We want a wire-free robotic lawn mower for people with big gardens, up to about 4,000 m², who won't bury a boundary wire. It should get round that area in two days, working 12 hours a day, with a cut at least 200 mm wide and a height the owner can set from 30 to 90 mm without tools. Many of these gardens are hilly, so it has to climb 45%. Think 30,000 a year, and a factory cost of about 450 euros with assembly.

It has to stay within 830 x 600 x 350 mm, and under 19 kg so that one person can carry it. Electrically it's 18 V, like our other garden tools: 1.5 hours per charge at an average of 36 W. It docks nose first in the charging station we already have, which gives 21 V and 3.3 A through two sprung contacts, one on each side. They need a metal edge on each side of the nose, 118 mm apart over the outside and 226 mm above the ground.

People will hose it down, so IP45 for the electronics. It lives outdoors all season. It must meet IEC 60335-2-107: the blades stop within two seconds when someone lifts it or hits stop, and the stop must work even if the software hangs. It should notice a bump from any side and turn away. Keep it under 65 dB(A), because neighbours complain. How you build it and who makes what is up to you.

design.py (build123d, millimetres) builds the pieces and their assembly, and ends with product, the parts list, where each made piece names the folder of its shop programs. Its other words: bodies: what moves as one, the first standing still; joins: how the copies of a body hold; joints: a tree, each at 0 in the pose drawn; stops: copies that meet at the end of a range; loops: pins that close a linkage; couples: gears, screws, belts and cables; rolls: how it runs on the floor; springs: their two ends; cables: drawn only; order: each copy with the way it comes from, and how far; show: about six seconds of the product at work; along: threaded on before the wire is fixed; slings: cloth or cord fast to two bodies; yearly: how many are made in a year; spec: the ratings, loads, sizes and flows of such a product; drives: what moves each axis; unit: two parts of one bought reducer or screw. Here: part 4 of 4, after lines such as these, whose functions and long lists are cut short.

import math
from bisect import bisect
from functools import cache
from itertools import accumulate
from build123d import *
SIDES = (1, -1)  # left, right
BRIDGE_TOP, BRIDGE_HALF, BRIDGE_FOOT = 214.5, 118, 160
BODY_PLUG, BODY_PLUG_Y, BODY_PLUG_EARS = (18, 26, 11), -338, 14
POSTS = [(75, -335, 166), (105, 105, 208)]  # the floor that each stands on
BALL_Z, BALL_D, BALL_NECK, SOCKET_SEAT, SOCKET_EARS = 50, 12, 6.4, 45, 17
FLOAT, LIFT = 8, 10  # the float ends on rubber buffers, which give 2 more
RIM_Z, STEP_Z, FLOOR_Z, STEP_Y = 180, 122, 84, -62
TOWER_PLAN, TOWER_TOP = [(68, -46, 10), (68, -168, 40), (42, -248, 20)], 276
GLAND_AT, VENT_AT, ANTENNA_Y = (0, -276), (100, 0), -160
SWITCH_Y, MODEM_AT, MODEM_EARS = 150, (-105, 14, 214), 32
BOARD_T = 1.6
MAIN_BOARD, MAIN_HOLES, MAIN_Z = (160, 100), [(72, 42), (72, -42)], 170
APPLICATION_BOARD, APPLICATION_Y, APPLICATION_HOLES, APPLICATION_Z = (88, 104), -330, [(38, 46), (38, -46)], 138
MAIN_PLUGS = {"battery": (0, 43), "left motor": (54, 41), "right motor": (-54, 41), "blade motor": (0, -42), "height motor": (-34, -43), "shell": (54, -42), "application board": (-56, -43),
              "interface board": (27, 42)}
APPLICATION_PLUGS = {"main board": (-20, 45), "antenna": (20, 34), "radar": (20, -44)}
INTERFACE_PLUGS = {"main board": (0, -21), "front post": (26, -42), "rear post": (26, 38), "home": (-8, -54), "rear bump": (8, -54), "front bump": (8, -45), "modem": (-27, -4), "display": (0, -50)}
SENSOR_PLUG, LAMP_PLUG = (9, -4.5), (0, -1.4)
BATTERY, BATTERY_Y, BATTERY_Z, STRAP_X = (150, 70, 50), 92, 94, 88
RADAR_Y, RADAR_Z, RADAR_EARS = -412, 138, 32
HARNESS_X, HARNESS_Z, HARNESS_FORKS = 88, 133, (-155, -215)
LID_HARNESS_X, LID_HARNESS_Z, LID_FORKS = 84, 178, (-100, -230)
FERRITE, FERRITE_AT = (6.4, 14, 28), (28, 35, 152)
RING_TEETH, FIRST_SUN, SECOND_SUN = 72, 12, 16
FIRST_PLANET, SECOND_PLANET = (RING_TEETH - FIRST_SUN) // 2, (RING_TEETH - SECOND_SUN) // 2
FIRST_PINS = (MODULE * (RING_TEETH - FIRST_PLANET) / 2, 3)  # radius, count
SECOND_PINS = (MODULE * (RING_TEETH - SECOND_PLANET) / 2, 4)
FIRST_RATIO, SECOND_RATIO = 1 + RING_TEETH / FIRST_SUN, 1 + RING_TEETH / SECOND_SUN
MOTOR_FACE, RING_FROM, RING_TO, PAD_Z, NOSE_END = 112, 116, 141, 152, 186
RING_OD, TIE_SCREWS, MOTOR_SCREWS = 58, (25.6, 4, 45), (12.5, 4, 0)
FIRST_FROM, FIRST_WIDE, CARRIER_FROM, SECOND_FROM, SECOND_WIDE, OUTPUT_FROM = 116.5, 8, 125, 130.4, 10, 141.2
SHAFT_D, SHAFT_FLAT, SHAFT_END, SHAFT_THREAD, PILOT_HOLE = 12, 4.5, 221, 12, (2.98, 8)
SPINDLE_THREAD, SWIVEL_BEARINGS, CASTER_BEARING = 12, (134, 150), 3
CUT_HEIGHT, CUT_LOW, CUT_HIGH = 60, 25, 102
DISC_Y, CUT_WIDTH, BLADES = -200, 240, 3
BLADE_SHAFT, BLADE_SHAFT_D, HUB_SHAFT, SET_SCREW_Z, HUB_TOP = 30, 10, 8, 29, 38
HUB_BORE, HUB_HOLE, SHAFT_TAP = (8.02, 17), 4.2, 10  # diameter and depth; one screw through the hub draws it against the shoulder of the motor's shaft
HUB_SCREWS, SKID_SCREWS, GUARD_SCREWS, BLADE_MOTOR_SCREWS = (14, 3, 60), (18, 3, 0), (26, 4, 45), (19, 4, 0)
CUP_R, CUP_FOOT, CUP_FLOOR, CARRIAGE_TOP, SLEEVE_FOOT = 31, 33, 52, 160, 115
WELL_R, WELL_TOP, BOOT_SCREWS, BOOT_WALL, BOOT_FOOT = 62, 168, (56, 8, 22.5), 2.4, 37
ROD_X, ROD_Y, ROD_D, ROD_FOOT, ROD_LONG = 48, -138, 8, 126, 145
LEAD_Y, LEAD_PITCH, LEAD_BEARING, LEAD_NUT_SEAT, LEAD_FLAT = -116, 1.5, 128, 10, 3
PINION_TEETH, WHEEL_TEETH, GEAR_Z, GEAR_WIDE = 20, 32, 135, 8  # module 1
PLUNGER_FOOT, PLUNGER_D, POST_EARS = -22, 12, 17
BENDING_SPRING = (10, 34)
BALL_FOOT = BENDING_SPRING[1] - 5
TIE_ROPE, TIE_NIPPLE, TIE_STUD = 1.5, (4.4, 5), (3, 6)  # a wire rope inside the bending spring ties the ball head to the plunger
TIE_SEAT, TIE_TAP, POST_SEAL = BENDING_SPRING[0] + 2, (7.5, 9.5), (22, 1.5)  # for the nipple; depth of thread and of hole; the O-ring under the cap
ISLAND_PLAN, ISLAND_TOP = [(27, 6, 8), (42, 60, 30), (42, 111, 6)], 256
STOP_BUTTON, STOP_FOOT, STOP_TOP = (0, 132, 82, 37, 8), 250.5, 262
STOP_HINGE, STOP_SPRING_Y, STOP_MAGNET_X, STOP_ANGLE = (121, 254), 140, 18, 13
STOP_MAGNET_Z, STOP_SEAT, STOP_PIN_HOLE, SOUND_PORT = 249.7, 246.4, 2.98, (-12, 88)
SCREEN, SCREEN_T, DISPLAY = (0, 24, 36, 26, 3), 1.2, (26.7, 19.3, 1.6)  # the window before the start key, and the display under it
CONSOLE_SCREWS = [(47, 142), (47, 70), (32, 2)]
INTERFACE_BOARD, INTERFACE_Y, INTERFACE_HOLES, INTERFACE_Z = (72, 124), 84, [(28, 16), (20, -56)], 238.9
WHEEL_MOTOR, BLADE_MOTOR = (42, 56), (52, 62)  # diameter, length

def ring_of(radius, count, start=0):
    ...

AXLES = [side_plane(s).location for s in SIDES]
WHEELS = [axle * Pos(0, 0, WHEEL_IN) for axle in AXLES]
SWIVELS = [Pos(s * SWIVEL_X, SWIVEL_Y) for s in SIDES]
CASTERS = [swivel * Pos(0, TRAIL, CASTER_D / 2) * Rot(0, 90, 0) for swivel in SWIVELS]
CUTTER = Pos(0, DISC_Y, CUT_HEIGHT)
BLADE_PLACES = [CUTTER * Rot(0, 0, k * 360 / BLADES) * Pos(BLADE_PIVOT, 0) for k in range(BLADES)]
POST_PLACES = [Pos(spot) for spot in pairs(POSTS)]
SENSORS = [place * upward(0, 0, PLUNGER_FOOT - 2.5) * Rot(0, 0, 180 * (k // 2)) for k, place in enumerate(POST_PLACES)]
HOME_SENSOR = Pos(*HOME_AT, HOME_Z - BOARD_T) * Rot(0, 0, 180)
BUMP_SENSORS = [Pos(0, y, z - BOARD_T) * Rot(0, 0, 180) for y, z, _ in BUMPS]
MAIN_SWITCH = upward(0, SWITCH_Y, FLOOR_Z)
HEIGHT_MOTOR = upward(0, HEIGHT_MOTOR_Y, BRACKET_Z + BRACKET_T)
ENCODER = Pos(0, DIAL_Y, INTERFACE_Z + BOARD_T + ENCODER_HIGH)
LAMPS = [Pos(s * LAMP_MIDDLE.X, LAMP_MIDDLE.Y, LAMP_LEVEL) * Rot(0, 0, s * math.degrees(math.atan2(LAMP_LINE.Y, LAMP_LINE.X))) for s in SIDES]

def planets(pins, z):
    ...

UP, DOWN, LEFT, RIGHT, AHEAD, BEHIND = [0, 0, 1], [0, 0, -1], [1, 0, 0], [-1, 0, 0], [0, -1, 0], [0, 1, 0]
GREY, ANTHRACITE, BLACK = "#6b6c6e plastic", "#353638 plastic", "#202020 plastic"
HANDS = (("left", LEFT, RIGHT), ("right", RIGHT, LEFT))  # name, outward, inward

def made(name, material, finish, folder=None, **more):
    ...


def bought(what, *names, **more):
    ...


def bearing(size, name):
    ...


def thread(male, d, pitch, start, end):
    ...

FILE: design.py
def tapped(spots, d, pitch, deep):
    return [thread(False, d, pitch, (x, y, 0), (x, y, -deep)) for x, y in spots]


def each(name, count=1, k=0):
    """The k-th set of so many copies."""
    return [f"{name}-{k * count + n + 1}" for n in range(count)]


def one(k, *names):
    return [f"{name}-{k + 1}" for name in names]


def put(copies, way=None, travel=30, **more):
    return {"put": [copies] if isinstance(copies, str) else copies, **({"from": way, "travel": travel} if way else {}), **more}


def unit(name, steps, way, travel):
    """A group that is built aside, and then put in."""
    return [{"group": name, "steps": steps}, put(f"@{name}", way, travel)]


def point(place):
    return [round(v, 3) for v in place.position]


def hinge(name, on, moves, at, axis, **more):
    return {"name": name, "type": "hinge", "on": on, "moves": moves, "at": list(at), "axis": axis, **more}


def cable(d, *corners, on="chassis"):
    """A cable from corner to corner, with a bend of 3.4 diameters at each. A body's name among them: the corners after it move with that body."""
    spots = []
    for corner in corners:
        on = corner if isinstance(corner, str) else on
        spots += [] if isinstance(corner, str) else [(on, Vector(corner))]
    ways = [(b - a).normalized() for (_, a), (_, b) in zip(spots, spots[1:])]
    through = [(*spots[0], ways[0])]
    for (body, corner), before, after in zip(spots[1:], ways, ways[1:]):
        leg = 3.4 * d * math.tan(math.radians(before.get_angle(after)) / 2)
        through += [(body, corner - before * leg, before), (body, corner + after * leg, after)] if leg > 0.5 else [(body, corner, after)]
    return {"d": d, "finish": "black rubber", "through": [[body, *([round(v, 2) for v in vector] for vector in rest)] for body, *rest in (*through, (*spots[-1], ways[-1]))]}


def from_main(name, rise):
    """A socket of the main board, and the corner over it."""
    return [(*MAIN_PLUGS[name], MAIN_Z + BOARD_T + z) for z in (0, rise)]


def from_application(name, rise):
    return [Vector(*APPLICATION_PLUGS[name], APPLICATION_Z + BOARD_T + z) + (0, APPLICATION_Y, 0) for z in (0, rise)]


def from_interface(name, drop, side=1):
    """A socket under the interface board, and the corner under it."""
    x, y = INTERFACE_PLUGS[name]
    return [(side * x, INTERFACE_Y + y, INTERFACE_Z - z) for z in (0, drop)]


def to_side_socket(board, spot, run):
    """The corner in front of a lying socket, and the socket."""
    return [(board * Pos(spot[0], spot[1] - y, BOARD_T + 2)).position for y in (run, 0)]


def drive_steps(k, hand, out, inward):
    shaft = [put(one(k, "Output shaft")), put(one(2 * k, "Circlip"), inward, 15), put(one(k, "Second carrier"), inward, 15), put(each("Second pin", 4, k), inward, 15), put(one(k, "Pilot pin"), inward, 15)]
    planets_in = [step for n in range(4 * k, 4 * k + 4) for step in unit(f"planet {n + 1}", [put(one(n, "Second planet")), put(one(n, "Planet bush"), out, 15)], inward, 20)]
    carrier = [put(one(k, "First carrier")), put(each("First pin", 3, k), inward, 15)]
    motor = [put(one(k, "Wheel motor", "Wheel rotor")), put(one(k, "Motor flange"), out, 20), put(each("Wheel motor screw", 4, k), out, 15), put(one(k, "Sun pinion"), out, 15)]
    # A tube through the housing's nose backs the first bearing's inner ring as the shaft goes in; the second bearing is pressed on both rings, with shaft and housing on the anvil
    drive = [put(one(k, "Gear housing")), put(one(2 * k, "Drive bearing inner", "Drive bearing outer"), inward, 25), *unit(f"{hand} shaft", shaft, inward, 90),
             put(one(2 * k + 1, "Drive bearing inner", "Drive bearing outer"), out, 55), put(one(2 * k + 1, "Circlip"), out, 50), put(one(k, "Drive seal"), out, 50), *planets_in,
             *unit(f"{hand} ring", [put(one(k, "Ring gear")), put(each("Ring pin", 2, k), inward, 45)], inward, 40), *unit(f"{hand} carrier", carrier, inward, 35), put(each("First planet", 3, k), inward, 20), *unit(f"{hand} motor", motor, inward, 25),
             put(each("Tie screw", 4, k), inward, 60), put(one(k, "Drive O-ring"), inward, 110)]
    return [*unit(f"{hand} drive", drive, out, 115), put(each("Drive screw", 4, k), out, 40)]


def wheel_steps(k, hand, out, inward):
    wheel = [put(one(k, "Wheel")), put(one(k, "Tyre"), out, 60), put(one(k, "Inner cover"), inward, 15), put(each("Inner cover screw", 3, k), inward, 20)]
    cap = [put(one(k, "Wheel cap")), put(one(k, "Cap insert"), out, 15)]
    return [put(one(k, "Wheel hub"), out, 40), *unit(f"{hand} wheel", wheel, out, 50), put(one(k, "Wheel washer"), out, 35), put(one(k, "Wheel nut"), out, 35), *unit(f"{hand} cap", cap, out, 45)]


def caster_steps(k, hand, *_):
    wheel = [put(one(2 * k, "Caster half")), put(one(2 * k + 1, "Caster half"), RIGHT, 15),
             put(one(2 * k, "Caster bearing inner", "Caster bearing outer"), LEFT, 25), put(one(k, "Axle spacer"), RIGHT, 30),
             put(one(2 * k + 1, "Caster bearing inner", "Caster bearing outer"), RIGHT, 25)]
    caster = [put(one(k, "Caster spindle")), put(one(k, "Swivel collar"), UP, 50), put(one(k, "Axle collar"), RIGHT, 50), *unit(f"{hand} caster wheel", wheel, RIGHT, 60), put(one(k, "Axle nut"), RIGHT, 25)]
    return [put(one(2 * k, "Swivel bearing inner", "Swivel bearing outer"), DOWN, 30), put(one(k, "Swivel spacer"), UP, 25),
            put(one(2 * k + 1, "Swivel bearing inner", "Swivel bearing outer"), UP, 15), put(one(k, "Swivel seal"), DOWN, 20),
            *unit(f"{hand} caster", caster, DOWN, 60), put(one(k, "Swivel nut"), UP, 20)]


def post_steps(k):
    post = [put(one(k, "Plunger")), put(one(k, "Lift spring"), UP, 45), put(one(k, "Post cap"), UP, 35), put(one(k, "Bending spring"), UP, 15), put(one(k, "Ball head"), UP, 15),
            put(one(k, "Tie stud", "Tie nipple"), DOWN, 65), put(one(k, "Post magnet"), DOWN, 10)]
    return unit(f"post {k + 1}", post, UP, 60)


CUTTER_STEPS = [
    put(each("Guide rod", 2), UP, 60),
    # The bearing is pressed onto the screw by its inner ring, and then into the tub by its outer ring, with a split plate under the gear
    *unit("lead screw", [put("Lead screw-1"), put("Height gear-1", DOWN, 20), put(one(0, "Lead bearing inner", "Lead bearing outer"), DOWN, 15)], UP, 60),
    *unit("height motor", [put(one(0, "Height motor", "Height motor shaft")), put("Motor bracket-1", DOWN, 30), put(each("Height motor screw", 3), DOWN, 25), put("Height pinion-1", DOWN, 15)], UP, 60),
    put(each("Bracket screw", 2), UP, 40),
    *unit("carriage", [put("Carriage-1"), put(each("Bush", 2), DOWN, 15), put(each("Bush", 2, 1), UP, 15), put(each("Bush ring", 2), DOWN, 10), put(each("Bush ring", 2, 1), UP, 10),
                       put("Lead nut-1", DOWN, 20), put(each("Lead nut screw", 2), DOWN, 20), put("Home magnet-1", UP, 10), put(one(0, "Blade motor", "Blade rotor"), UP, 145),
                       put(each("Bonded seal", 4), DOWN, 25), put(each("Blade motor screw", 4), DOWN, 35), put("Blade seal-1", DOWN, 30)], UP, 200),
    put("Boot-1", DOWN, 100), put("Boot ring-1", DOWN, 100), put(each("Boot screw", BOOT_SCREWS[1]), DOWN, 100), put("Boot clamp-1", DOWN, 30),
    put("Disc hub-1", DOWN, 25), put("Set screw-1", BEHIND, 15),
    put("Guard-1", DOWN, 50), put(each("Guard screw", 4), DOWN, 45),
    *unit("disc", [put("Disc-1"), put(each("Blade insert", BLADES), DOWN, 15), put(each("Blade", BLADES), DOWN, 10), put(each("Blade screw", BLADES), DOWN, 15)], DOWN, 30),
    put(each("Disc screw", 3), DOWN, 30),
    *unit("skid", [put("Skid hub-1"), put(one(0, "Skid bearing inner", "Skid bearing outer"), DOWN, 10), put("Skid plate-1", DOWN, 10), put(each("Skid screw", 3), DOWN, 20)], DOWN, 20),
    put("Skid washer-1", DOWN, 10), put("Skid bearing screw-1", DOWN, 20)]
CONSOLE_STEPS = [
    put("Console-1"), put(one(0, "Start key", "Sound membrane"), DOWN, 30), put("Screen-1", UP, 10), put("Display-1", DOWN, 30),
    *unit("interface", [put("Interface board-1"), put(one(0, "Encoder", "Encoder shaft"), UP, 10), put("Encoder O-ring-1", UP, 25)], DOWN, 40),
    put(each("Interface board screw", 4), DOWN, 20), put("Dial-1", UP, 20), put("Stop spring-1", UP, 10),
    *unit("stop button", [put("Stop button-1"), put(each("Stop magnet", 2), DOWN, 10)], UP, 20), put("Hinge pin-1", LEFT, 20), put("Hinge pin-2", RIGHT, 20)]
LID_STEPS = [
    put("Lid-1"), put(each("Buffer", 4), UP, 30), put(each("Post O-ring", 4), UP, 35), *(step for k in range(4) for step in post_steps(k)), put(each("Post screw", 8), UP, 45),
    put(each("Bellows", 4), UP, 60), put(each("Sensor board", 4), DOWN, 20), put(each("Sensor screw", 8), DOWN, 25), put(["Home board-1", *each("Bump board", 2)], DOWN, 100), put(each("Tower screw", 6), DOWN, 100),
    put("Modem-1", DOWN, 50), put(each("Modem screw", 2), DOWN, 50), put("Ground plane-1", UP, 10), put("Antenna O-ring-1", UP, 10), put(one(0, "Antenna", "Gland", "Vent"), UP, 20),
    put(each("Panel nut", 3), DOWN, 100), put("Console cord-1", UP, 10), *unit("console", CONSOLE_STEPS, UP, 20), put(each("Console screw", 2 * len(CONSOLE_SCREWS)), DOWN, 70),
    put(each("Drain O-ring", 2), DOWN, 10)]
SHELL_STEPS = [
    put("Body-1"), put("Bump magnet-1", UP, 10), put("Bump magnet-2", DOWN, 10), put(each("Socket", 4), DOWN, 60), put(each("Socket screw", 8), DOWN, 60), put("Body plug-1", UP, 20), put(each("Plug screw", 2), UP, 20),
    *(step for k, (hand, _, _) in enumerate(HANDS) for step in unit(f"{hand} lamp", [put(one(k, "Lamp board")), put(one(k, "Lamp cap"), UP, 10)], UP, 40)),
    put(["Lens left-1", "Lens right-1"], UP, 40), put(each("Lamp screw", 4), DOWN, 40),
    *unit("cover", [put("Top cover-1"), put("Nameplate-1", UP, 15), put("Antenna cap-1", UP, 25), put(each("Cap screw", 4), DOWN, 30)], UP, 120), put(each("Cover screw", 8), DOWN, 40),
    *unit("nose", [put("Nose panel-1"), put("Radar window-1", BEHIND, 20),
                   *(step for k, (hand, out, _) in enumerate(HANDS) for step in unit(f"{hand} contact", [put(one(k, "Charging strip")), put(f"Contact holder {hand}-1", out, 30)], out, 45)),
                   put(each("Holder screw", 2), DOWN, 30)], UP, 100), put(each("Nose screw", 4), DOWN, 40),
    put("Bumper-1", DOWN, 100), put(each("Bumper screw", 6), DOWN, 90), put(["Hatch left-1", "Hatch right-1"], UP, 20)]

SHELL = [*one(0, "Body", "Top cover", "Nameplate", "Antenna cap", "Hatch left", "Hatch right", "Bumper", "Lens left", "Lens right", "Nose panel", "Radar window", "Contact holder left",
              "Contact holder right", "Rear panel", "Body plug"), *each("Bump magnet", 2), *each("Lamp cap", 2), *each("Plug screw", 2), *each("Cover screw", 8), *each("Cap screw", 4), *each("Bumper screw", 6),
         *each("Lamp board", 2), *each("Lamp screw", 4), *each("Nose screw", 4), *each("Holder screw", 2), *each("Charging strip", 2), *each("Tail screw", 4), *each("Socket", 4), *each("Socket screw", 8)]
BODIES = {"chassis": ["Tub-1"]}
JOINTS, COUPLES, JOINS = [], [], []
for k, (hand, _, _) in enumerate(HANDS):
    axle = point(WHEELS[k])
    BODIES |= {
        f"{hand} wheel": [*one(k, "Wheel", "Tyre", "Wheel cap", "Cap insert", "Inner cover", "Wheel hub", "Wheel washer", "Wheel nut", "Output shaft", "Second carrier", "Pilot pin"),
                          *each("Circlip", 2, k), *each("Inner cover screw", 3, k), *each("Second pin", 4, k), *each("Drive bearing inner", 2, k)],
        f"{hand} carrier": [*one(k, "First carrier"), *each("First pin", 3, k)],
        f"{hand} rotor": one(k, "Wheel rotor", "Sun pinion"),
        f"{hand} swivel": [*one(k, "Caster spindle", "Swivel collar", "Axle collar", "Swivel nut", "Axle nut", "Swivel spacer", "Axle spacer"),
                           *each("Swivel bearing inner", 2, k), *each("Caster bearing inner", 2, k)],
        f"{hand} caster": [*each("Caster half", 2, k), *each("Caster bearing outer", 2, k)]}
    JOINTS += [hinge(f"{hand} wheel", "chassis", f"{hand} wheel", axle, LEFT),
               hinge(f"{hand} carrier", "chassis", f"{hand} carrier", point(AXLES[k] * Pos(0, 0, SECOND_FROM)), LEFT),
               hinge(f"{hand} rotor", "chassis", f"{hand} rotor", point(AXLES[k] * Pos(0, 0, MOTOR_FACE)), LEFT),
               hinge(f"{hand} swivel", "chassis", f"{hand} swivel", point(SWIVELS[k] * Pos(0, 0, SWIVEL_BEARINGS[1])), UP),
               hinge(f"{hand} caster", f"{hand} swivel", f"{hand} caster", point(CASTERS[k]), LEFT)]
    for stage, carrier, pins, z, teeth in (("First", "carrier", FIRST_PINS, FIRST_FROM, FIRST_PLANET), ("Second", "wheel", SECOND_PINS, SECOND_FROM, SECOND_PLANET)):
        for n in range(k * pins[1], (k + 1) * pins[1]):
            name = f"{stage.lower()} planet {n + 1}"
            BODIES[name] = one(n, "First planet") if stage == "First" else one(n, "Second planet", "Planet bush")
            JOINTS.append(hinge(name, f"{hand} {carrier}", name, point(planets(pins, z + 4)[n]), LEFT))
            COUPLES.append({"follows": name, "drive": f"{hand} {carrier}", "ratio": -RING_TEETH / teeth, "between": [BODIES[name][0], f"Ring gear-{k + 1}"], "planet": True})
    COUPLES += [{"follows": f"{hand} carrier", "drive": f"{hand} wheel", "ratio": SECOND_RATIO, "between": [f"First carrier-{k + 1}", f"Second planet-{4 * k + 1}"], "planet": True},
                {"follows": f"{hand} rotor", "drive": f"{hand} carrier", "ratio": FIRST_RATIO, "between": [f"Sun pinion-{k + 1}", f"First planet-{3 * k + 1}"], "planet": True}]
    JOINS += [[*one(k, a, b), how] for a, b, how in (
        ("Tyre", "Wheel", "overmould"), ("Wheel cap", "Wheel", "snap"), ("Cap insert", "Wheel cap", "weld"), ("Sun pinion", "Wheel rotor", "glue"), ("Second carrier", "Output shaft", "press"),
        ("Pilot pin", "Output shaft", "press"), ("Drive seal", "Gear housing", "press"), ("Swivel collar", "Caster spindle", "weld"), ("Axle collar", "Caster spindle", "weld"))]
    JOINS += [[copy, f"{seat}-{k + 1}", "press"] for name, count, seat in (("First pin", 3, "First carrier"), ("Second pin", 4, "Second carrier"), ("Drive bearing outer", 2, "Gear housing"), ("Ring pin", 2, "Ring gear"),
                                                                           ("Drive bearing inner", 2, "Output shaft")) for copy in each(name, count, k)]
    JOINS += [[*each("Caster half", 2, k), "weld"], *([copy, "Caster beam-1", "press"] for copy in (*each("Swivel bearing outer", 2, k), f"Swivel seal-{k + 1}")),
              [f"Hatch {hand}-1", "Body-1", "snap"], [*one(k, "Lamp cap", "Lamp board"), "glue"], [f"Contact holder {hand}-1", f"Charging strip-{k + 1}", "overmould"]]
for k, place in enumerate(BLADE_PLACES):
    BODIES[f"blade {k + 1}"] = one(k, "Blade")
    JOINTS.append(hinge(f"blade {k + 1}", "disc", f"blade {k + 1}", point(place), UP))
BODIES |= {
    "carriage": [*one(0, "Carriage", "Lead nut", "Home magnet", "Blade motor", "Blade seal", "Boot", "Boot clamp", "Guard"), *each("Bush", 4), *each("Bush ring", 4), *each("Lead nut screw", 2),
                 *each("Bonded seal", 4), *each("Blade motor screw", 4), *each("Guard screw", 4)],
    "disc": [*one(0, "Blade rotor", "Disc hub", "Set screw", "Disc", "Skid bearing inner", "Skid washer", "Skid bearing screw"), *each("Disc screw", 3),
             *each("Blade insert", BLADES), *each("Blade screw", BLADES)],
    "skid": [*one(0, "Skid hub", "Skid plate", "Skid bearing outer"), *each("Skid screw", 3)],
    "lead screw": one(0, "Lead screw", "Height gear", "Lead bearing inner"),
    "height pinion": one(0, "Height motor shaft", "Height pinion"),
    "stop button": ["Stop button-1", *each("Stop magnet", 2)],
    "dial": one(0, "Dial", "Encoder shaft"),
    "switch button": ["Switch button-1"],
    "plungers": [*each("Plunger", 4), *each("Post magnet", 4), *each("Bending spring", 4), *each("Tie nipple", 4)],
    **{f"post {k + 1}": one(k, "Ball head", "Tie stud") for k in range(4)},
    "shell": SHELL}
POST_BEND = sum(BENDING_SPRING) / 2
POST_TILT = round(math.degrees(math.asin(FLOAT / (BALL_Z - POST_BEND))))
JOINTS = [
    {"name": "height", "type": "slide", "on": "chassis", "moves": "carriage", "at": [ROD_X, ROD_Y, CUT_HEIGHT + SLEEVE_FOOT], "axis": UP, "range": [CUT_LOW - CUT_HEIGHT, CUT_HIGH - CUT_HEIGHT]},
    hinge("disc", "carriage", "disc", (0, DISC_Y, CUT_HEIGHT + CUP_FLOOR), UP), hinge("skid", "disc", "skid", point(CUTTER), UP), *JOINTS,
    hinge("lead screw", "chassis", "lead screw", (0, LEAD_Y, LEAD_BEARING), UP), hinge("height pinion", "chassis", "height pinion", point(HEIGHT_MOTOR), UP),
    hinge("stop", "chassis", "stop button", (0, *STOP_HINGE), RIGHT, range=[0, STOP_ANGLE]), hinge("dial", "chassis", "dial", point(ENCODER), UP),
    {"name": "main switch", "type": "slide", "on": "chassis", "moves": "switch button", "at": point(MAIN_SWITCH), "axis": UP, "range": [0, 2]},
    {"name": "lift", "type": "slide", "on": "chassis", "moves": "plungers", "at": list(POSTS[0]), "axis": UP, "range": [0, LIFT]},
    *(hinge(f"post {k + 1}" if k else "bump", "plungers", f"post {k + 1}", point(place * Pos(0, 0, POST_BEND)), RIGHT, range=[-POST_TILT, POST_TILT], flexes=f"Bending spring-{k + 1}")
      for k, place in enumerate(POST_PLACES)),
    hinge("seat", "post 1", "shell", point(POST_PLACES[0] * Pos(0, 0, BALL_Z)), RIGHT)]

# Supply and signals
#   18 V (21 V at most), 10 A: battery -> main switch -> 10 A fuse on the main board -> three brushless bridges (2.5 A each, 5 A peak), the height driver and the lamp switch (0.5 A fuse).
#   12 V, 20 mA: a regulator on the main board -> the gate drivers. 5 V, 3 A: step-down converter on the main board -> the motors' Hall sensors, modem, application board and radar.
#   3.3 V, 0.8 A: a regulator on the main board (controller, height encoder, interface board with its sensors and display) and one on the application board (radios, antenna).
#   Charge, 21 V 3.3 A: strips on the nose -> body plug -> one cable through the gland -> diode, shunt, FET and 5 A fuse on the main board -> the battery's side of the main switch.
#   The FET is off until the controller, which reads current, voltage and the pack's thermistor, turns it on. The lamps, 18 V 0.1 A, switched in their plus, share that cable.
#   Wheel and blade motors: a bridge of six FETs each, which bears the 18 A of a shorted blade motor; three phases and five Hall wires in one cable.
#   Height motor: two leads, pulsed to 12 V and held to 1 A, and four encoder wires.
#   Stop: a latch on the main board gates all four drives. When it falls, the windings of the three brushless motors are shorted and the height motor is off, whatever the controller
#   does; only the start key sets it again. It falls at power-up, at a reset, at 8 A in a shunt, with a pulled plug, and by either channel of the stop button: two magnets, which give
#   24 mT at rest and 83 pressed. One works a Hall switch on the latch's line. The interface board's controller measures the other, and pulls the same line if the button is pressed,
#   if the magnet is missing, if the body stays lifted or if the main controller falls silent.
#   Lift (four posts, read by both controllers) and home: a linear Hall sensor each, three wires. Bump: two three-axis Hall sensors, 280 apart, which give the body's shift and yaw; four wires.
#   Radar, modem, display: four wires. Antenna: coaxial.
#   The lid's sensors and the modem plug into the interface board. Three leads cross to the tub, each with a loop that lets the lid rise 150: ribbon, body cable and coax.
PLUG_Z, LOOP_Z = BRIDGE_TOP + BODY_PLUG[2] / 2, CUT_HEIGHT + CARRIAGE_TOP + 3.4
PLUG_FRONT, PLUG_REAR = BODY_PLUG_Y - BODY_PLUG[1] / 2, BODY_PLUG_Y + BODY_PLUG[1] / 2
CABLES = [
    cable(4, *(Vector(p) + (2, 0, 0) for p in from_main("battery", 32)), (2, 117, 204), (2, 117, BATTERY_Z + BATTERY[2])),
    cable(3, (8, 117, BATTERY_Z + BATTERY[2]), (8, 117, 160), (4, SWITCH_Y, 160), (4, SWITCH_Y, FLOOR_Z + 34)),
    cable(3, (-4, SWITCH_Y, FLOOR_Z + 34), (-4, SWITCH_Y, 194), *(Vector(p) - (6, 0, 0) for p in from_main("battery", 22)[::-1])),
    cable(3, *from_interface("modem", 24), (-52, 76, 210), (-74, 50, 192), (*MODEM_AT[:2], 190), (*MODEM_AT[:2], MODEM_AT[2] - 10)),
    cable(3, *from_interface("rear bump", 28), (-9, -10, 210), (-9, -60, 210), (-9, -60, 268.5), *to_side_socket(BUMP_SENSORS[0], SENSOR_PLUG, 22)[1:]),
    cable(3, *from_interface("front bump", 22), (62, 10, 216), (74, -24, 208), (LID_HARNESS_X + 8, -50, 208), (LID_HARNESS_X + 8, -52, LID_HARNESS_Z), (LID_HARNESS_X + 12, -200, LID_HARNESS_Z),
          (LID_HARNESS_X + 12, -278, LID_HARNESS_Z), (40, -292, LID_HARNESS_Z), (14, -312, 184), *to_side_socket(BUMP_SENSORS[1], SENSOR_PLUG, 30)),
    cable(0.3, (0, SCREEN[1] - DISPLAY[1] / 2 + 2, ISLAND_TOP - SCREEN_T - DISPLAY[2]), (0, SCREEN[1] - DISPLAY[1] / 2 + 2, INTERFACE_Z + BOARD_T + 1),
          (0, INTERFACE_Y + INTERFACE_PLUGS["display"][1], INTERFACE_Z + BOARD_T + 1)),
    cable(6, *from_main("blade motor", 30), (44, -54, 208), (56, -82, 222), "carriage", (28, -112, LOOP_Z), (-6, -216, LOOP_Z), (-6, -216, CUT_HEIGHT + CUP_FLOOR + BLADE_MOTOR[1])),
    cable(4, *from_main("height motor", 30), (-40, -83, 202), (-17.3, -83, 202)),
    cable(3, *from_interface("home", 28), (-44, -10, 210), (-44, -60, 210), (-44, -60, 268.5), *to_side_socket(HOME_SENSOR, SENSOR_PLUG, 30)),
    cable(1, *from_main("interface board", 40), (20, 154, 212), (18, 154, 224), *from_interface("main board", 15)[::-1]),  # a ribbon, folded over the battery
    cable(5, *from_main("application board", 30), (-57, -85, 202), (-58, -85, HARNESS_Z), (-HARNESS_X, -130, HARNESS_Z), (-HARNESS_X, -245, HARNESS_Z), (-60, -285, 170),
          *from_application("main board", 30)[::-1]),
    cable(3, *from_application("radar", 20), (10, RADAR_Y + 4, 160)),
    cable(1.4, *from_application("antenna", 12), (10, -386, 152), (-34, -386, 152), (-34, -300, 152), (-12, -300, 177), (-12, -258, 177), (-28, -236, 177), (-28, -236, 269), (-22, -176, 269),
          (-9, -166, 263.2), (0, ANTENNA_Y, 263.2), (0, ANTENNA_Y, TOWER_TOP)),
    cable(6, *from_main("shell", 30), (102, -34, 202), (102, -40, HARNESS_Z), (HARNESS_X, -130, HARNESS_Z), (HARNESS_X, -245, HARNESS_Z), (38, -280, 158), (38, -362, 160), (-6, -362, 160),
          (*GLAND_AT, 160), (*GLAND_AT, 238),
          (110, -252, 226), "shell", (110, -298, 224), (0, -298, 232), (0, PLUG_REAR, PLUG_Z + 1))]  # with a loop, so that the body can be lifted and unplugged
for k, (s, (hand, _, _)) in enumerate(zip(SIDES, HANDS)):
    x, _, z = FERRITE_AT
    front, rear = (to_side_socket(SENSORS[n], SENSOR_PLUG, 32) for n in (k, k + 2))
    along = [(s * LID_HARNESS_X, y, z) for y, z in ((-40, 208), (-42, LID_HARNESS_Z), (-280, LID_HARNESS_Z))]
    CABLES += [cable(6, *from_main(f"{hand} motor", 32), (s * 40, 78, 204), (s * x, 78, z), (s * x, -8, z), (s * (MOTOR_FACE - WHEEL_MOTOR[1]), -8, z)),
               cable(3, *from_interface("front post", 28, s), (s * 50, -10, 210), *along, front[0] + (0, 0, 24), *front),
               cable(3, *from_interface("rear post", 28, s), (s * 62, 92, 206), (s * 70, 68, 186), *rear),
               cable(2.5, (s * 2.5, PLUG_FRONT, PLUG_Z), (s * 2.5, -372, PLUG_Z), (s * 41, -412, 222), (s * 41, -436, 226.5), on="shell"),
               cable(2.5, (s * 6, PLUG_FRONT, PLUG_Z), (s * 6, -364, PLUG_Z - 2), (s * 119, -362, 218), *to_side_socket(LAMPS[k], LAMP_PLUG, 34), on="shell")]
TIES = [cable(TIE_ROPE, point(place * Pos(0, 0, TIE_SEAT)), f"post {k + 1}", point(place * Pos(0, 0, BALL_FOOT)), on="plungers") | {"finish": "stainless steel"} for k, place in enumerate(POST_PLACES)]

product = {
    "name": "Wire-free robotic lawn mower",
    "yearly": 30000,
    "pieces": {
        **made("Body", "ASA", GREY), **made("Top cover", "ASA", ANTHRACITE), **made("Nameplate", "ASA", ANTHRACITE), **made("Antenna cap", "ASA", GREY),
        **made("Hatch left", "ASA", GREY), **made("Hatch right", "ASA", GREY), **made("Bumper", "PP", BLACK), **made("Rear panel", "ASA", GREY),
        **made("Lens left", "PC", "clear"), **made("Lens right", "PC", "clear"), **made("Lamp cap", "PC", "white plastic"), **made("Nose panel", "ASA", GREY), **made("Radar window", "ASA", ANTHRACITE),
        **made("Contact holder left", "ASA", GREY), **made("Contact holder right", "ASA", GREY), **made("Charging strip", "phosphor bronze", "copper"),
        **made("Wheel", "PA6-GF30", "#b4b4b4 plastic"), **made("Tyre", "TPE", "black rubber"), **made("Wheel cap", "ASA", "#555658 plastic"), **made("Cap insert", "ASA", "#f0581e plastic"),
        **made("Inner cover", "PP", BLACK), **made("Wheel hub", "sintered steel", "steel"),
        **made("Tub", "PA6-GF30", BLACK), **made("Lid", "PA6-GF30", BLACK), **made("Battery strap", "galvanised steel DX51D", "zinc steel"), **made("Ground plane", "aluminium 5052-H32", "aluminium"),
        **made("Buffer", "rubber EPDM", "black rubber"),
        **made("Gear housing", "PA6-GF30", BLACK), **made("Motor flange", "PA6-GF30", BLACK), **made("Ring gear", "steel C45", "steel"), **made("Sun pinion", "steel C45", "steel"),
        **made("First planet", "PA6", "white plastic"), **made("First carrier", "sintered steel", "steel"), **made("Second planet", "sintered steel", "steel"),
        **made("Second carrier", "sintered steel", "steel"),
        **made("Output shaft", "stainless steel 303", "stainless steel", threads=[thread(True, 8, 1.25, (0, 0, SHAFT_END - SHAFT_THREAD), (0, 0, SHAFT_END))]),
        **made("Caster beam", "PA6-GF30", BLACK), **made("Caster half", "PP", BLACK), **made("Caster spindle", "stainless steel 304", "stainless steel"),
        **made("Swivel collar", "stainless steel 304", "stainless steel", "spindle_collar"), **made("Axle collar", "stainless steel 304", "stainless steel", "spindle_collar"),
        **made("Carriage", "PA6-GF30", BLACK), **made("Guard", "PP", BLACK), **made("Boot", "rubber EPDM", "black rubber"), **made("Boot ring", "PA6-GF30", BLACK),
        **made("Disc hub", "aluminium 6061-T6", "aluminium"), **made("Disc", "PA6-GF30", BLACK), **made("Blade", "spring steel", "steel"), **made("Blade screw", "stainless steel 304", "stainless steel"),
        **made("Skid hub", "PA6-GF30", BLACK), **made("Skid plate", "aluminium 5052-H32", "aluminium"),
        **made("Height gear", "acetal (POM)", "white plastic"), **made("Height pinion", "PA6", "white plastic"), **made("Motor bracket", "galvanised steel DX51D", "zinc steel"),
        **made("Plunger", "acetal (POM)", "white plastic"), **made("Post cap", "PA6-GF30", BLACK), **made("Lift spring", "stainless steel 304", "stainless steel"),
        **made("Bending spring", "stainless steel 304", "stainless steel"), **made("Bellows", "rubber EPDM", "black rubber"),
        **made("Ball head", "stainless steel 303", "stainless steel", threads=[thread(False, TIE_STUD[0], 0.5, (0, 0, BALL_FOOT), (0, 0, BALL_FOOT + TIE_TAP[0]))]),
        **made("Socket", "rubber EPDM", "black rubber"),
        **made("Console", "PC-ABS", BLACK), **made("Stop button", "ASA", "#d8352f plastic"), **made("Stop spring", "stainless steel 304", "stainless steel"), **made("Dial", "PC-ABS", BLACK),
        **made("Start key", "rubber EPDM", "black rubber"), **made("Screen", "PC", "clear"),
        **made("Main board", "FR4", "green"), **made("Application board", "FR4", "green"), **made("Interface board", "FR4", "green"), **made("Sensor board", "FR4", "green"),
        **made("Home board", "FR4", "green", "sensor_board"), **made("Bump board", "FR4", "green"), **made("Lamp board", "FR4", "white"),
        **bought("lithium-ion battery 18 V 5 Ah with protection and thermistor", "Battery", material="plastic", finish="black plastic", grams=850),
        **bought("brushless motor 42 mm, 18 V 30 W, 0.16 N m, with Hall sensors", "Wheel motor", material="steel", finish="blackened steel", grams=370, threads=tapped(ring_of(*MOTOR_SCREWS), 3, 0.5, 8)),
        **bought("brushless motor 42 mm, 18 V 30 W, 0.16 N m, with Hall sensors", "Wheel rotor", material="steel", finish="steel", grams=85),

        **bought("brushless motor 52 mm, 18 V 40 W, 0.15 N m, with Hall sensors", "Blade motor", material="steel", finish="blackened steel", grams=560, threads=tapped(ring_of(*BLADE_MOTOR_SCREWS), 4, 0.7, 8)),
        **bought("brushless motor 52 mm, 18 V 40 W, 0.15 N m, with Hall sensors", "Blade rotor", material="steel", finish="steel", grams=175,
                 threads=[thread(False, 4, 0.7, (0, 0, BLADE_SHAFT), (0, 0, BLADE_SHAFT - SHAFT_TAP))]),
        **bought("gear motor 37 mm, 12 V, 300 rpm, 0.12 N m, with Hall encoder", "Height motor", material="steel", finish="zinc steel", grams=153,
                 threads=tapped([(x, y - 7) for x, y in ring_of(15.5, 6, 30)], 3, 0.5, 4)),
        **bought("gear motor 37 mm, 12 V, 300 rpm, 0.12 N m, with Hall encoder", "Height motor shaft", material="steel", finish="steel", grams=7),
        **bought("rotary encoder 11 mm, 20 detents, 20 pulses, sealed shaft 20, push switch", "Encoder", material="zinc steel", finish="zinc steel", grams=4.5),
        **bought("rotary encoder 11 mm, 20 detents, 20 pulses, sealed shaft 20, push switch", "Encoder shaft", material="aluminium", finish="aluminium", grams=1.4),
        **bought("dual-band satellite antenna 56 mm, M12 stud", "Antenna", material="plastic", finish="white plastic", grams=110, threads=[thread(True, 12, 1.5, (0, 0, 0), (0, 0, -9))]),
        **bought("radar module 60 GHz, 5 V 1 W", "Radar", material="plastic", finish="black plastic", grams=30),
        **bought("OLED module 0.96 inch, 128 x 64, I2C, 3.3 V, with a flex tail of 6 poles", "Display", material="glass", finish="black plastic", grams=2),
        **bought("wire rope 1.5 mm, 7 x 19, with swaged nipple and M3 end", "Tie nipple", material="stainless steel", finish="stainless steel"),
        **bought("wire rope 1.5 mm, 7 x 19, with swaged nipple and M3 end", "Tie stud", material="stainless steel", finish="stainless steel",
                 threads=[thread(True, TIE_STUD[0], 0.5, (0, 0, 0), (0, 0, TIE_STUD[1]))]),
        **bought("stepless ear clamp 66 to 69 mm, 5 wide, stainless", "Boot clamp", material="stainless steel", finish="stainless steel", flexible=True),
        **bought("slotted spring pin ISO 8752 3 x 36", "Ring pin", material="spring steel", finish="blackened steel"),
        **bought("LTE modem with antenna, 5 V 2 W", "Modem", material="plastic", finish="black plastic", grams=25),
        **bought("latching push switch M19, 24 V 20 A, IP67", "Main switch", material="stainless steel", finish="stainless steel", grams=22, threads=[thread(True, 19, 1, (0, 0, 0), (0, 0, -14))]),
        **bought("latching push switch M19, 24 V 20 A, IP67", "Switch button", material="stainless steel", finish="stainless steel", grams=3),
        **bought("panel nut M19 x 1", "Switch nut", material="brass", finish="nickel", grams=3, threads=[thread(False, 19, 1, (0, 0, 0), (0, 0, 3))]),
        **bought("self-adhesive acoustic vent 8 mm, PTFE, IP67", "Sound membrane", material="plastic", finish="white plastic"),
        **bought("membrane vent M12, PTFE", "Vent", material="plastic", finish="black plastic", grams=3, threads=[thread(True, 12, 1.5, (0, 0, 0), (0, 0, -8))]),
        **bought("lead screw Tr8 x 1.5, 143 long, with machined ends and flange nut", "Lead screw", material="stainless steel", finish="stainless steel"),
        **bought("lead screw Tr8 x 1.5, 143 long, with machined ends and flange nut", "Lead nut", material="brass", finish="brass"),
        **bought("precision shaft 8 h6 x 145, hardened and ground", "Guide rod", material="stainless steel", finish="stainless steel"),
        **bought("sealed plug and socket, 3 poles, 5 A, IP67", "Body plug", material="plastic", finish="black plastic", grams=12),
        **bought("ferrite sleeve 14 x 6.4 x 28", "Ferrite", material="ferrite", finish="dark grey paint", grams=17),
        **bought("GLAND M12", "Gland", finish="black plastic"),
        **bought("panel nut M12 x 1.5", "Panel nut", material="brass", finish="nickel", grams=2, threads=[thread(False, 12, 1.5, (0, 0, 0), (0, 0, 3))]),
        **bought("sealing cord 3 mm, EPDM", "Chassis cord", material="rubber EPDM", finish="black rubber"),
        **bought("sealing cord 2.5 mm, closed-cell EPDM sponge, ASTM D1056 2A2", "Console cord", material="foam", finish="black rubber"),
        **bought("ORING 63x2", "Drive O-ring"), **bought("ORING 16x2", "Antenna O-ring"), **bought("ORING 7x1", "Encoder O-ring"), **bought("ORING 19x1", "Switch O-ring"),
        **bought("ORING 22x1.5", "Post O-ring"), **bought("ORING 9x2.5", "Drain O-ring"),
        **bought("bonded seal M4, 4.5 x 7 x 1", "Bonded seal", material="steel", finish="zinc steel"),
        **bought("rotary shaft seal 12 x 26 x 7, type A, nbr", "Drive seal", material="rubber NBR", finish="black rubber", grams=4),
        **bought("rotary shaft seal 12 x 24 x 7, type A, nbr", "Swivel seal", material="rubber NBR", finish="black rubber", grams=3),
        **bought("rotary shaft seal 10 x 22 x 7, type A, nbr", "Blade seal", material="rubber NBR", finish="black rubber", grams=4),
        **bearing("6901", "Drive"), **bearing("608", "Swivel"), **bearing("608", "Caster"), **bearing("608", "Skid"), **bearing("625", "Lead"),
        **bought("sintered bronze bush 8 x 12 x 6", "Bush", material="sintered bronze", finish="bronze"),
        **bought("toothed push-in retaining ring for a bore of 12", "Bush ring", material="spring steel", finish="blackened steel"),
        **bought("spacer sleeve 8.2 x 12 x 9", "Swivel spacer", material="steel", finish="zinc steel"), **bought("spacer sleeve 8.2 x 12 x 6", "Axle spacer", material="steel", finish="zinc steel"),
        **bought("sintered bronze bush 4 E7 x 7 r7 x 10", "Planet bush", material="sintered bronze", finish="bronze"),
        **bought("external circlip 12 x 1", "Circlip", material="spring steel", finish="blackened steel", flexible=True),
        **bought("MAGNET 8x3", "Post magnet", "Home magnet", "Stop magnet", "Bump magnet"), **bought("INSERT M4x8", "Blade insert"),
        **bought("ISO2338 3x12", "First pin"), **bought("ISO2338 3x16", "Pilot pin"),
        **bought("grooved pin 3 x 10, ISO 8741", "Hinge pin", material="stainless steel", finish="stainless steel"),
        **bought("hardened dowel pin 4 x 16, ISO 8734", "Second pin", material="bearing steel 100Cr6", finish="steel"),
        # The machine screws that follow have a thread-locking patch, which their names leave out
        **bought("ISO7040 M8", "Wheel nut", "Swivel nut", "Axle nut"),
        **bought("large washer ISO 7093, 8.4 x 24 x 2", "Wheel washer", material="steel", finish="zinc steel"),
        **bought("large washer ISO 7093, 4.3 x 12 x 1", "Skid washer", material="stainless steel", finish="stainless steel"),
        **bought("ISO10642 M3x10", "Wheel motor screw"), **bought("ISO4762 M3x5", "Height motor screw"), **bought("ISO4762 M4x10", "Blade motor screw"),
        **bought("ISO7380 M4x8", "Disc screw"), **bought("ISO7380 M4x30", "Skid bearing screw"), **bought("ISO4026 M4x6", "Set screw"),
        **bought("TAPPING 2.9x13", "Lamp screw", "Lead nut screw"), **bought("TAPPING 2.9x38", "Tie screw"),
        **bought("TAPPING 2.9x9.5", "Main board screw", "Application board screw", "Interface board screw", "Sensor screw", "Tower screw", "Modem screw", "Holder screw", "Skid screw", "Plug screw"),
        **bought("TAPPING 3.5x13", "Radar screw", "Inner cover screw", "Boot screw", "Guard screw", "Post screw", "Socket screw", "Console screw", "Cover screw", "Cap screw", "Bumper screw",
                 "Nose screw", "Tail screw"),
        **bought("TAPPING 4.2x16", "Rim screw", "Strap screw", "Drive screw", "Beam screw", "Bracket screw")},
    "bodies": BODIES,
    "joins": [
        *JOINS, *([*one(k, "Caster bearing outer", "Caster half"), "press"] for k in range(4)),
        *([*one(k, "Planet bush", "Second planet"), "press"] for k in range(8)),
        *([*one(k, a, b), how] for k in range(4) for a, b, how in (("Post magnet", "Plunger", "press"), ("Bending spring", "Plunger", "press"), ("Bending spring", "Ball head", "press"))),
        *([copy, f"{seat}-1", "press"] for name, count, seat in (
            ("Guide rod", 1, "Tub"), ("Buffer", 4, "Lid"), ("Lead bearing outer", 1, "Tub"), ("Lead bearing inner", 1, "Lead screw"), ("Height gear", 1, "Lead screw"), ("Height pinion", 1, "Height motor shaft"),
            ("Bush", 4, "Carriage"), ("Bush ring", 4, "Carriage"), ("Blade seal", 1, "Carriage"), ("Blade insert", BLADES, "Disc"),
            ("Skid bearing outer", 1, "Skid hub"), ("Hinge pin", 2, "Console"), ("Dial", 1, "Encoder shaft")) for copy in each(name, count)),
        ["Home magnet-1", "Carriage-1", "glue"], *([copy, "Body-1", "glue"] for copy in each("Bump magnet", 2)), ["Screen-1", "Console-1", "glue"], ["Display-1", "Screen-1", "glue"],
        ["Boot clamp-1", "Boot-1", "clamp"], ["Start key-1", "Console-1", "glue"], ["Sound membrane-1", "Console-1", "glue"],
        *([copy, "Stop button-1", "glue"] for copy in each("Stop magnet", 2)),
        ["Encoder-1", "Interface board-1", "solder"], ["Nameplate-1", "Top cover-1", "glue"], ["Radar window-1", "Nose panel-1", "weld"]],
    "joints": JOINTS,
    "loops": [{"between": [f"post {k + 1}", "shell"], "type": "ball", "at": point(POST_PLACES[k] * Pos(0, 0, BALL_Z)), "axis": RIGHT} for k in (1, 2, 3)],
    "stops": [{"joint": "height", "at": CUT_LOW - CUT_HEIGHT, "between": ["Carriage-1", "Tub-1"]}, {"joint": "height", "at": CUT_HIGH - CUT_HEIGHT, "between": ["Carriage-1", "Lid-1"]},
              {"joint": "lift", "at": 0, "between": ["Plunger-1", "Lid-1"]}, {"joint": "lift", "at": LIFT, "between": ["Plunger-1", "Post cap-1"]},
              *({"joint": "bump", "at": s * POST_TILT, "between": ["Body-1", buffer]} for s, buffer in zip(SIDES, ("Buffer-1", "Buffer-3"))),
              *({"joint": "main switch", "at": stroke, "between": ["Switch button-1", "Main switch-1"]} for stroke in (0, 2)),
              *({"joint": "stop", "at": angle, "between": ["Stop button-1", "Console-1"]} for angle in (0, STOP_ANGLE))],
    "couples": [*COUPLES, {"follows": "lead screw", "drive": "height", "ratio": -360 / LEAD_PITCH, "between": ["Lead screw-1", "Lead nut-1"], "unit": True},
                {"follows": "height pinion", "drive": "lead screw", "ratio": -WHEEL_TEETH / PINION_TEETH, "between": ["Height pinion-1", "Height gear-1"]}],
    "springs": [*({"copy": f"Lift spring-{k + 1}", "from": ["plungers", point(place * Pos(0, 0, PLUNGER_FOOT + 3))], "to": ["chassis", point(place)]} for k, place in enumerate(POST_PLACES)),
                *({"copy": f"Bending spring-{k + 1}", "from": ["plungers", point(place * Pos(0, 0, BENDING_SPRING[0]))], "to": [f"post {k + 1}", point(place * Pos(0, 0, BENDING_SPRING[1]))]}
                  for k, place in enumerate(POST_PLACES)),
                {"copy": "Boot-1", "from": ["carriage", point(CUTTER * Pos(0, 0, BOOT_FOOT))], "to": ["chassis", [0, DISC_Y, WELL_TOP]]},
                {"copy": "Stop spring-1", "from": ["chassis", [0, STOP_SPRING_Y, STOP_SEAT]], "to": ["stop button", [0, STOP_SPRING_Y, STOP_TOP - 2.5]]}],
    # The rubber bellows fold between two bodies and carry nothing
    "slings": [[f"Bellows-{k + 1}", "chassis", f"post {k + 1}"] for k in range(4)],
    "rolls": {"along": AHEAD, "wheels": [*([f"{hand} wheel", f"Tyre-{k + 1}"] for k, (hand, _, _) in enumerate(HANDS)),
                                        *([f"{hand} caster", *each("Caster half", 2, k)] for k, (hand, _, _) in enumerate(HANDS))]},
    "drives": [*({"joint": f"{hand} wheel", "by": one(k, "Wheel motor", "Wheel rotor"), "rated": 5.5, "peak": 12, "speed": 220} for k, (hand, _, _) in enumerate(HANDS)),
               {"joint": "disc", "by": one(0, "Blade motor", "Blade rotor"), "rated": 0.15, "peak": 0.3, "speed": 13800},
               {"joint": "height", "by": one(0, "Height motor", "Height motor shaft"), "rated": 150, "peak": 300, "speed": 4.7}],
    "cables": [*CABLES, *TIES],
    "order": [
        put("Tub-1"), put("Switch O-ring-1", DOWN, 10), put(one(0, "Main switch", "Switch button"), DOWN, 40), put("Switch nut-1", UP, 40), *CUTTER_STEPS,
        *(step for k, hand in enumerate(HANDS) for step in drive_steps(k, *hand)),
        *unit("casters", [put("Caster beam-1"), *(step for k, hand in enumerate(HANDS) for step in caster_steps(k, *hand))], DOWN, 60), put(each("Beam screw", 6), DOWN, 40),
        put(each("Ferrite", 2), UP, 50), put("Battery-1", UP, 95), put("Battery strap-1", UP, 45), put(each("Strap screw", 2), UP, 55), put(one(0, "Main board", "Application board", "Radar"), UP, 50),
        put([*each("Main board screw", 4), *each("Application board screw", 4), *each("Radar screw", 2)], UP, 55),
        put("Chassis cord-1", UP, 10), *unit("lid", LID_STEPS, UP, 140), put(each("Rim screw", 16), UP, 30),
        *(step for k, hand in enumerate(HANDS) for step in wheel_steps(k, *hand)), *unit("shell", SHELL_STEPS, UP, 280),
        put("Rear panel-1", path=[[0, 0, -48], [0, 90, 0]]), put(each("Tail screw", 4), DOWN, 140)],
    "show": [{"light": True, "seconds": 0.3}, {"move": {"height": CUT_HIGH - CUT_HEIGHT, "dial": 90}, "seconds": 1}, {"move": {"height": CUT_LOW - CUT_HEIGHT, "disc": 720}, "seconds": 1.2},
             {"move": {"roll": 600, "disc": 3600}, "seconds": 2.2, "steady": True}, {"move": {"bump": POST_TILT}, "seconds": 0.2},
             {"move": {"bump": 0, "roll": 400, "left swivel": 180, "right swivel": 180, "disc": 4680}, "seconds": 1}, {"move": {"stop": STOP_ANGLE}, "seconds": 0.3}],
    "spec": {"size": [752, 544, None], "grams": 17200, "volts": 18, "watts": 36, "ip": 45, "run_hours": 1.5},
}
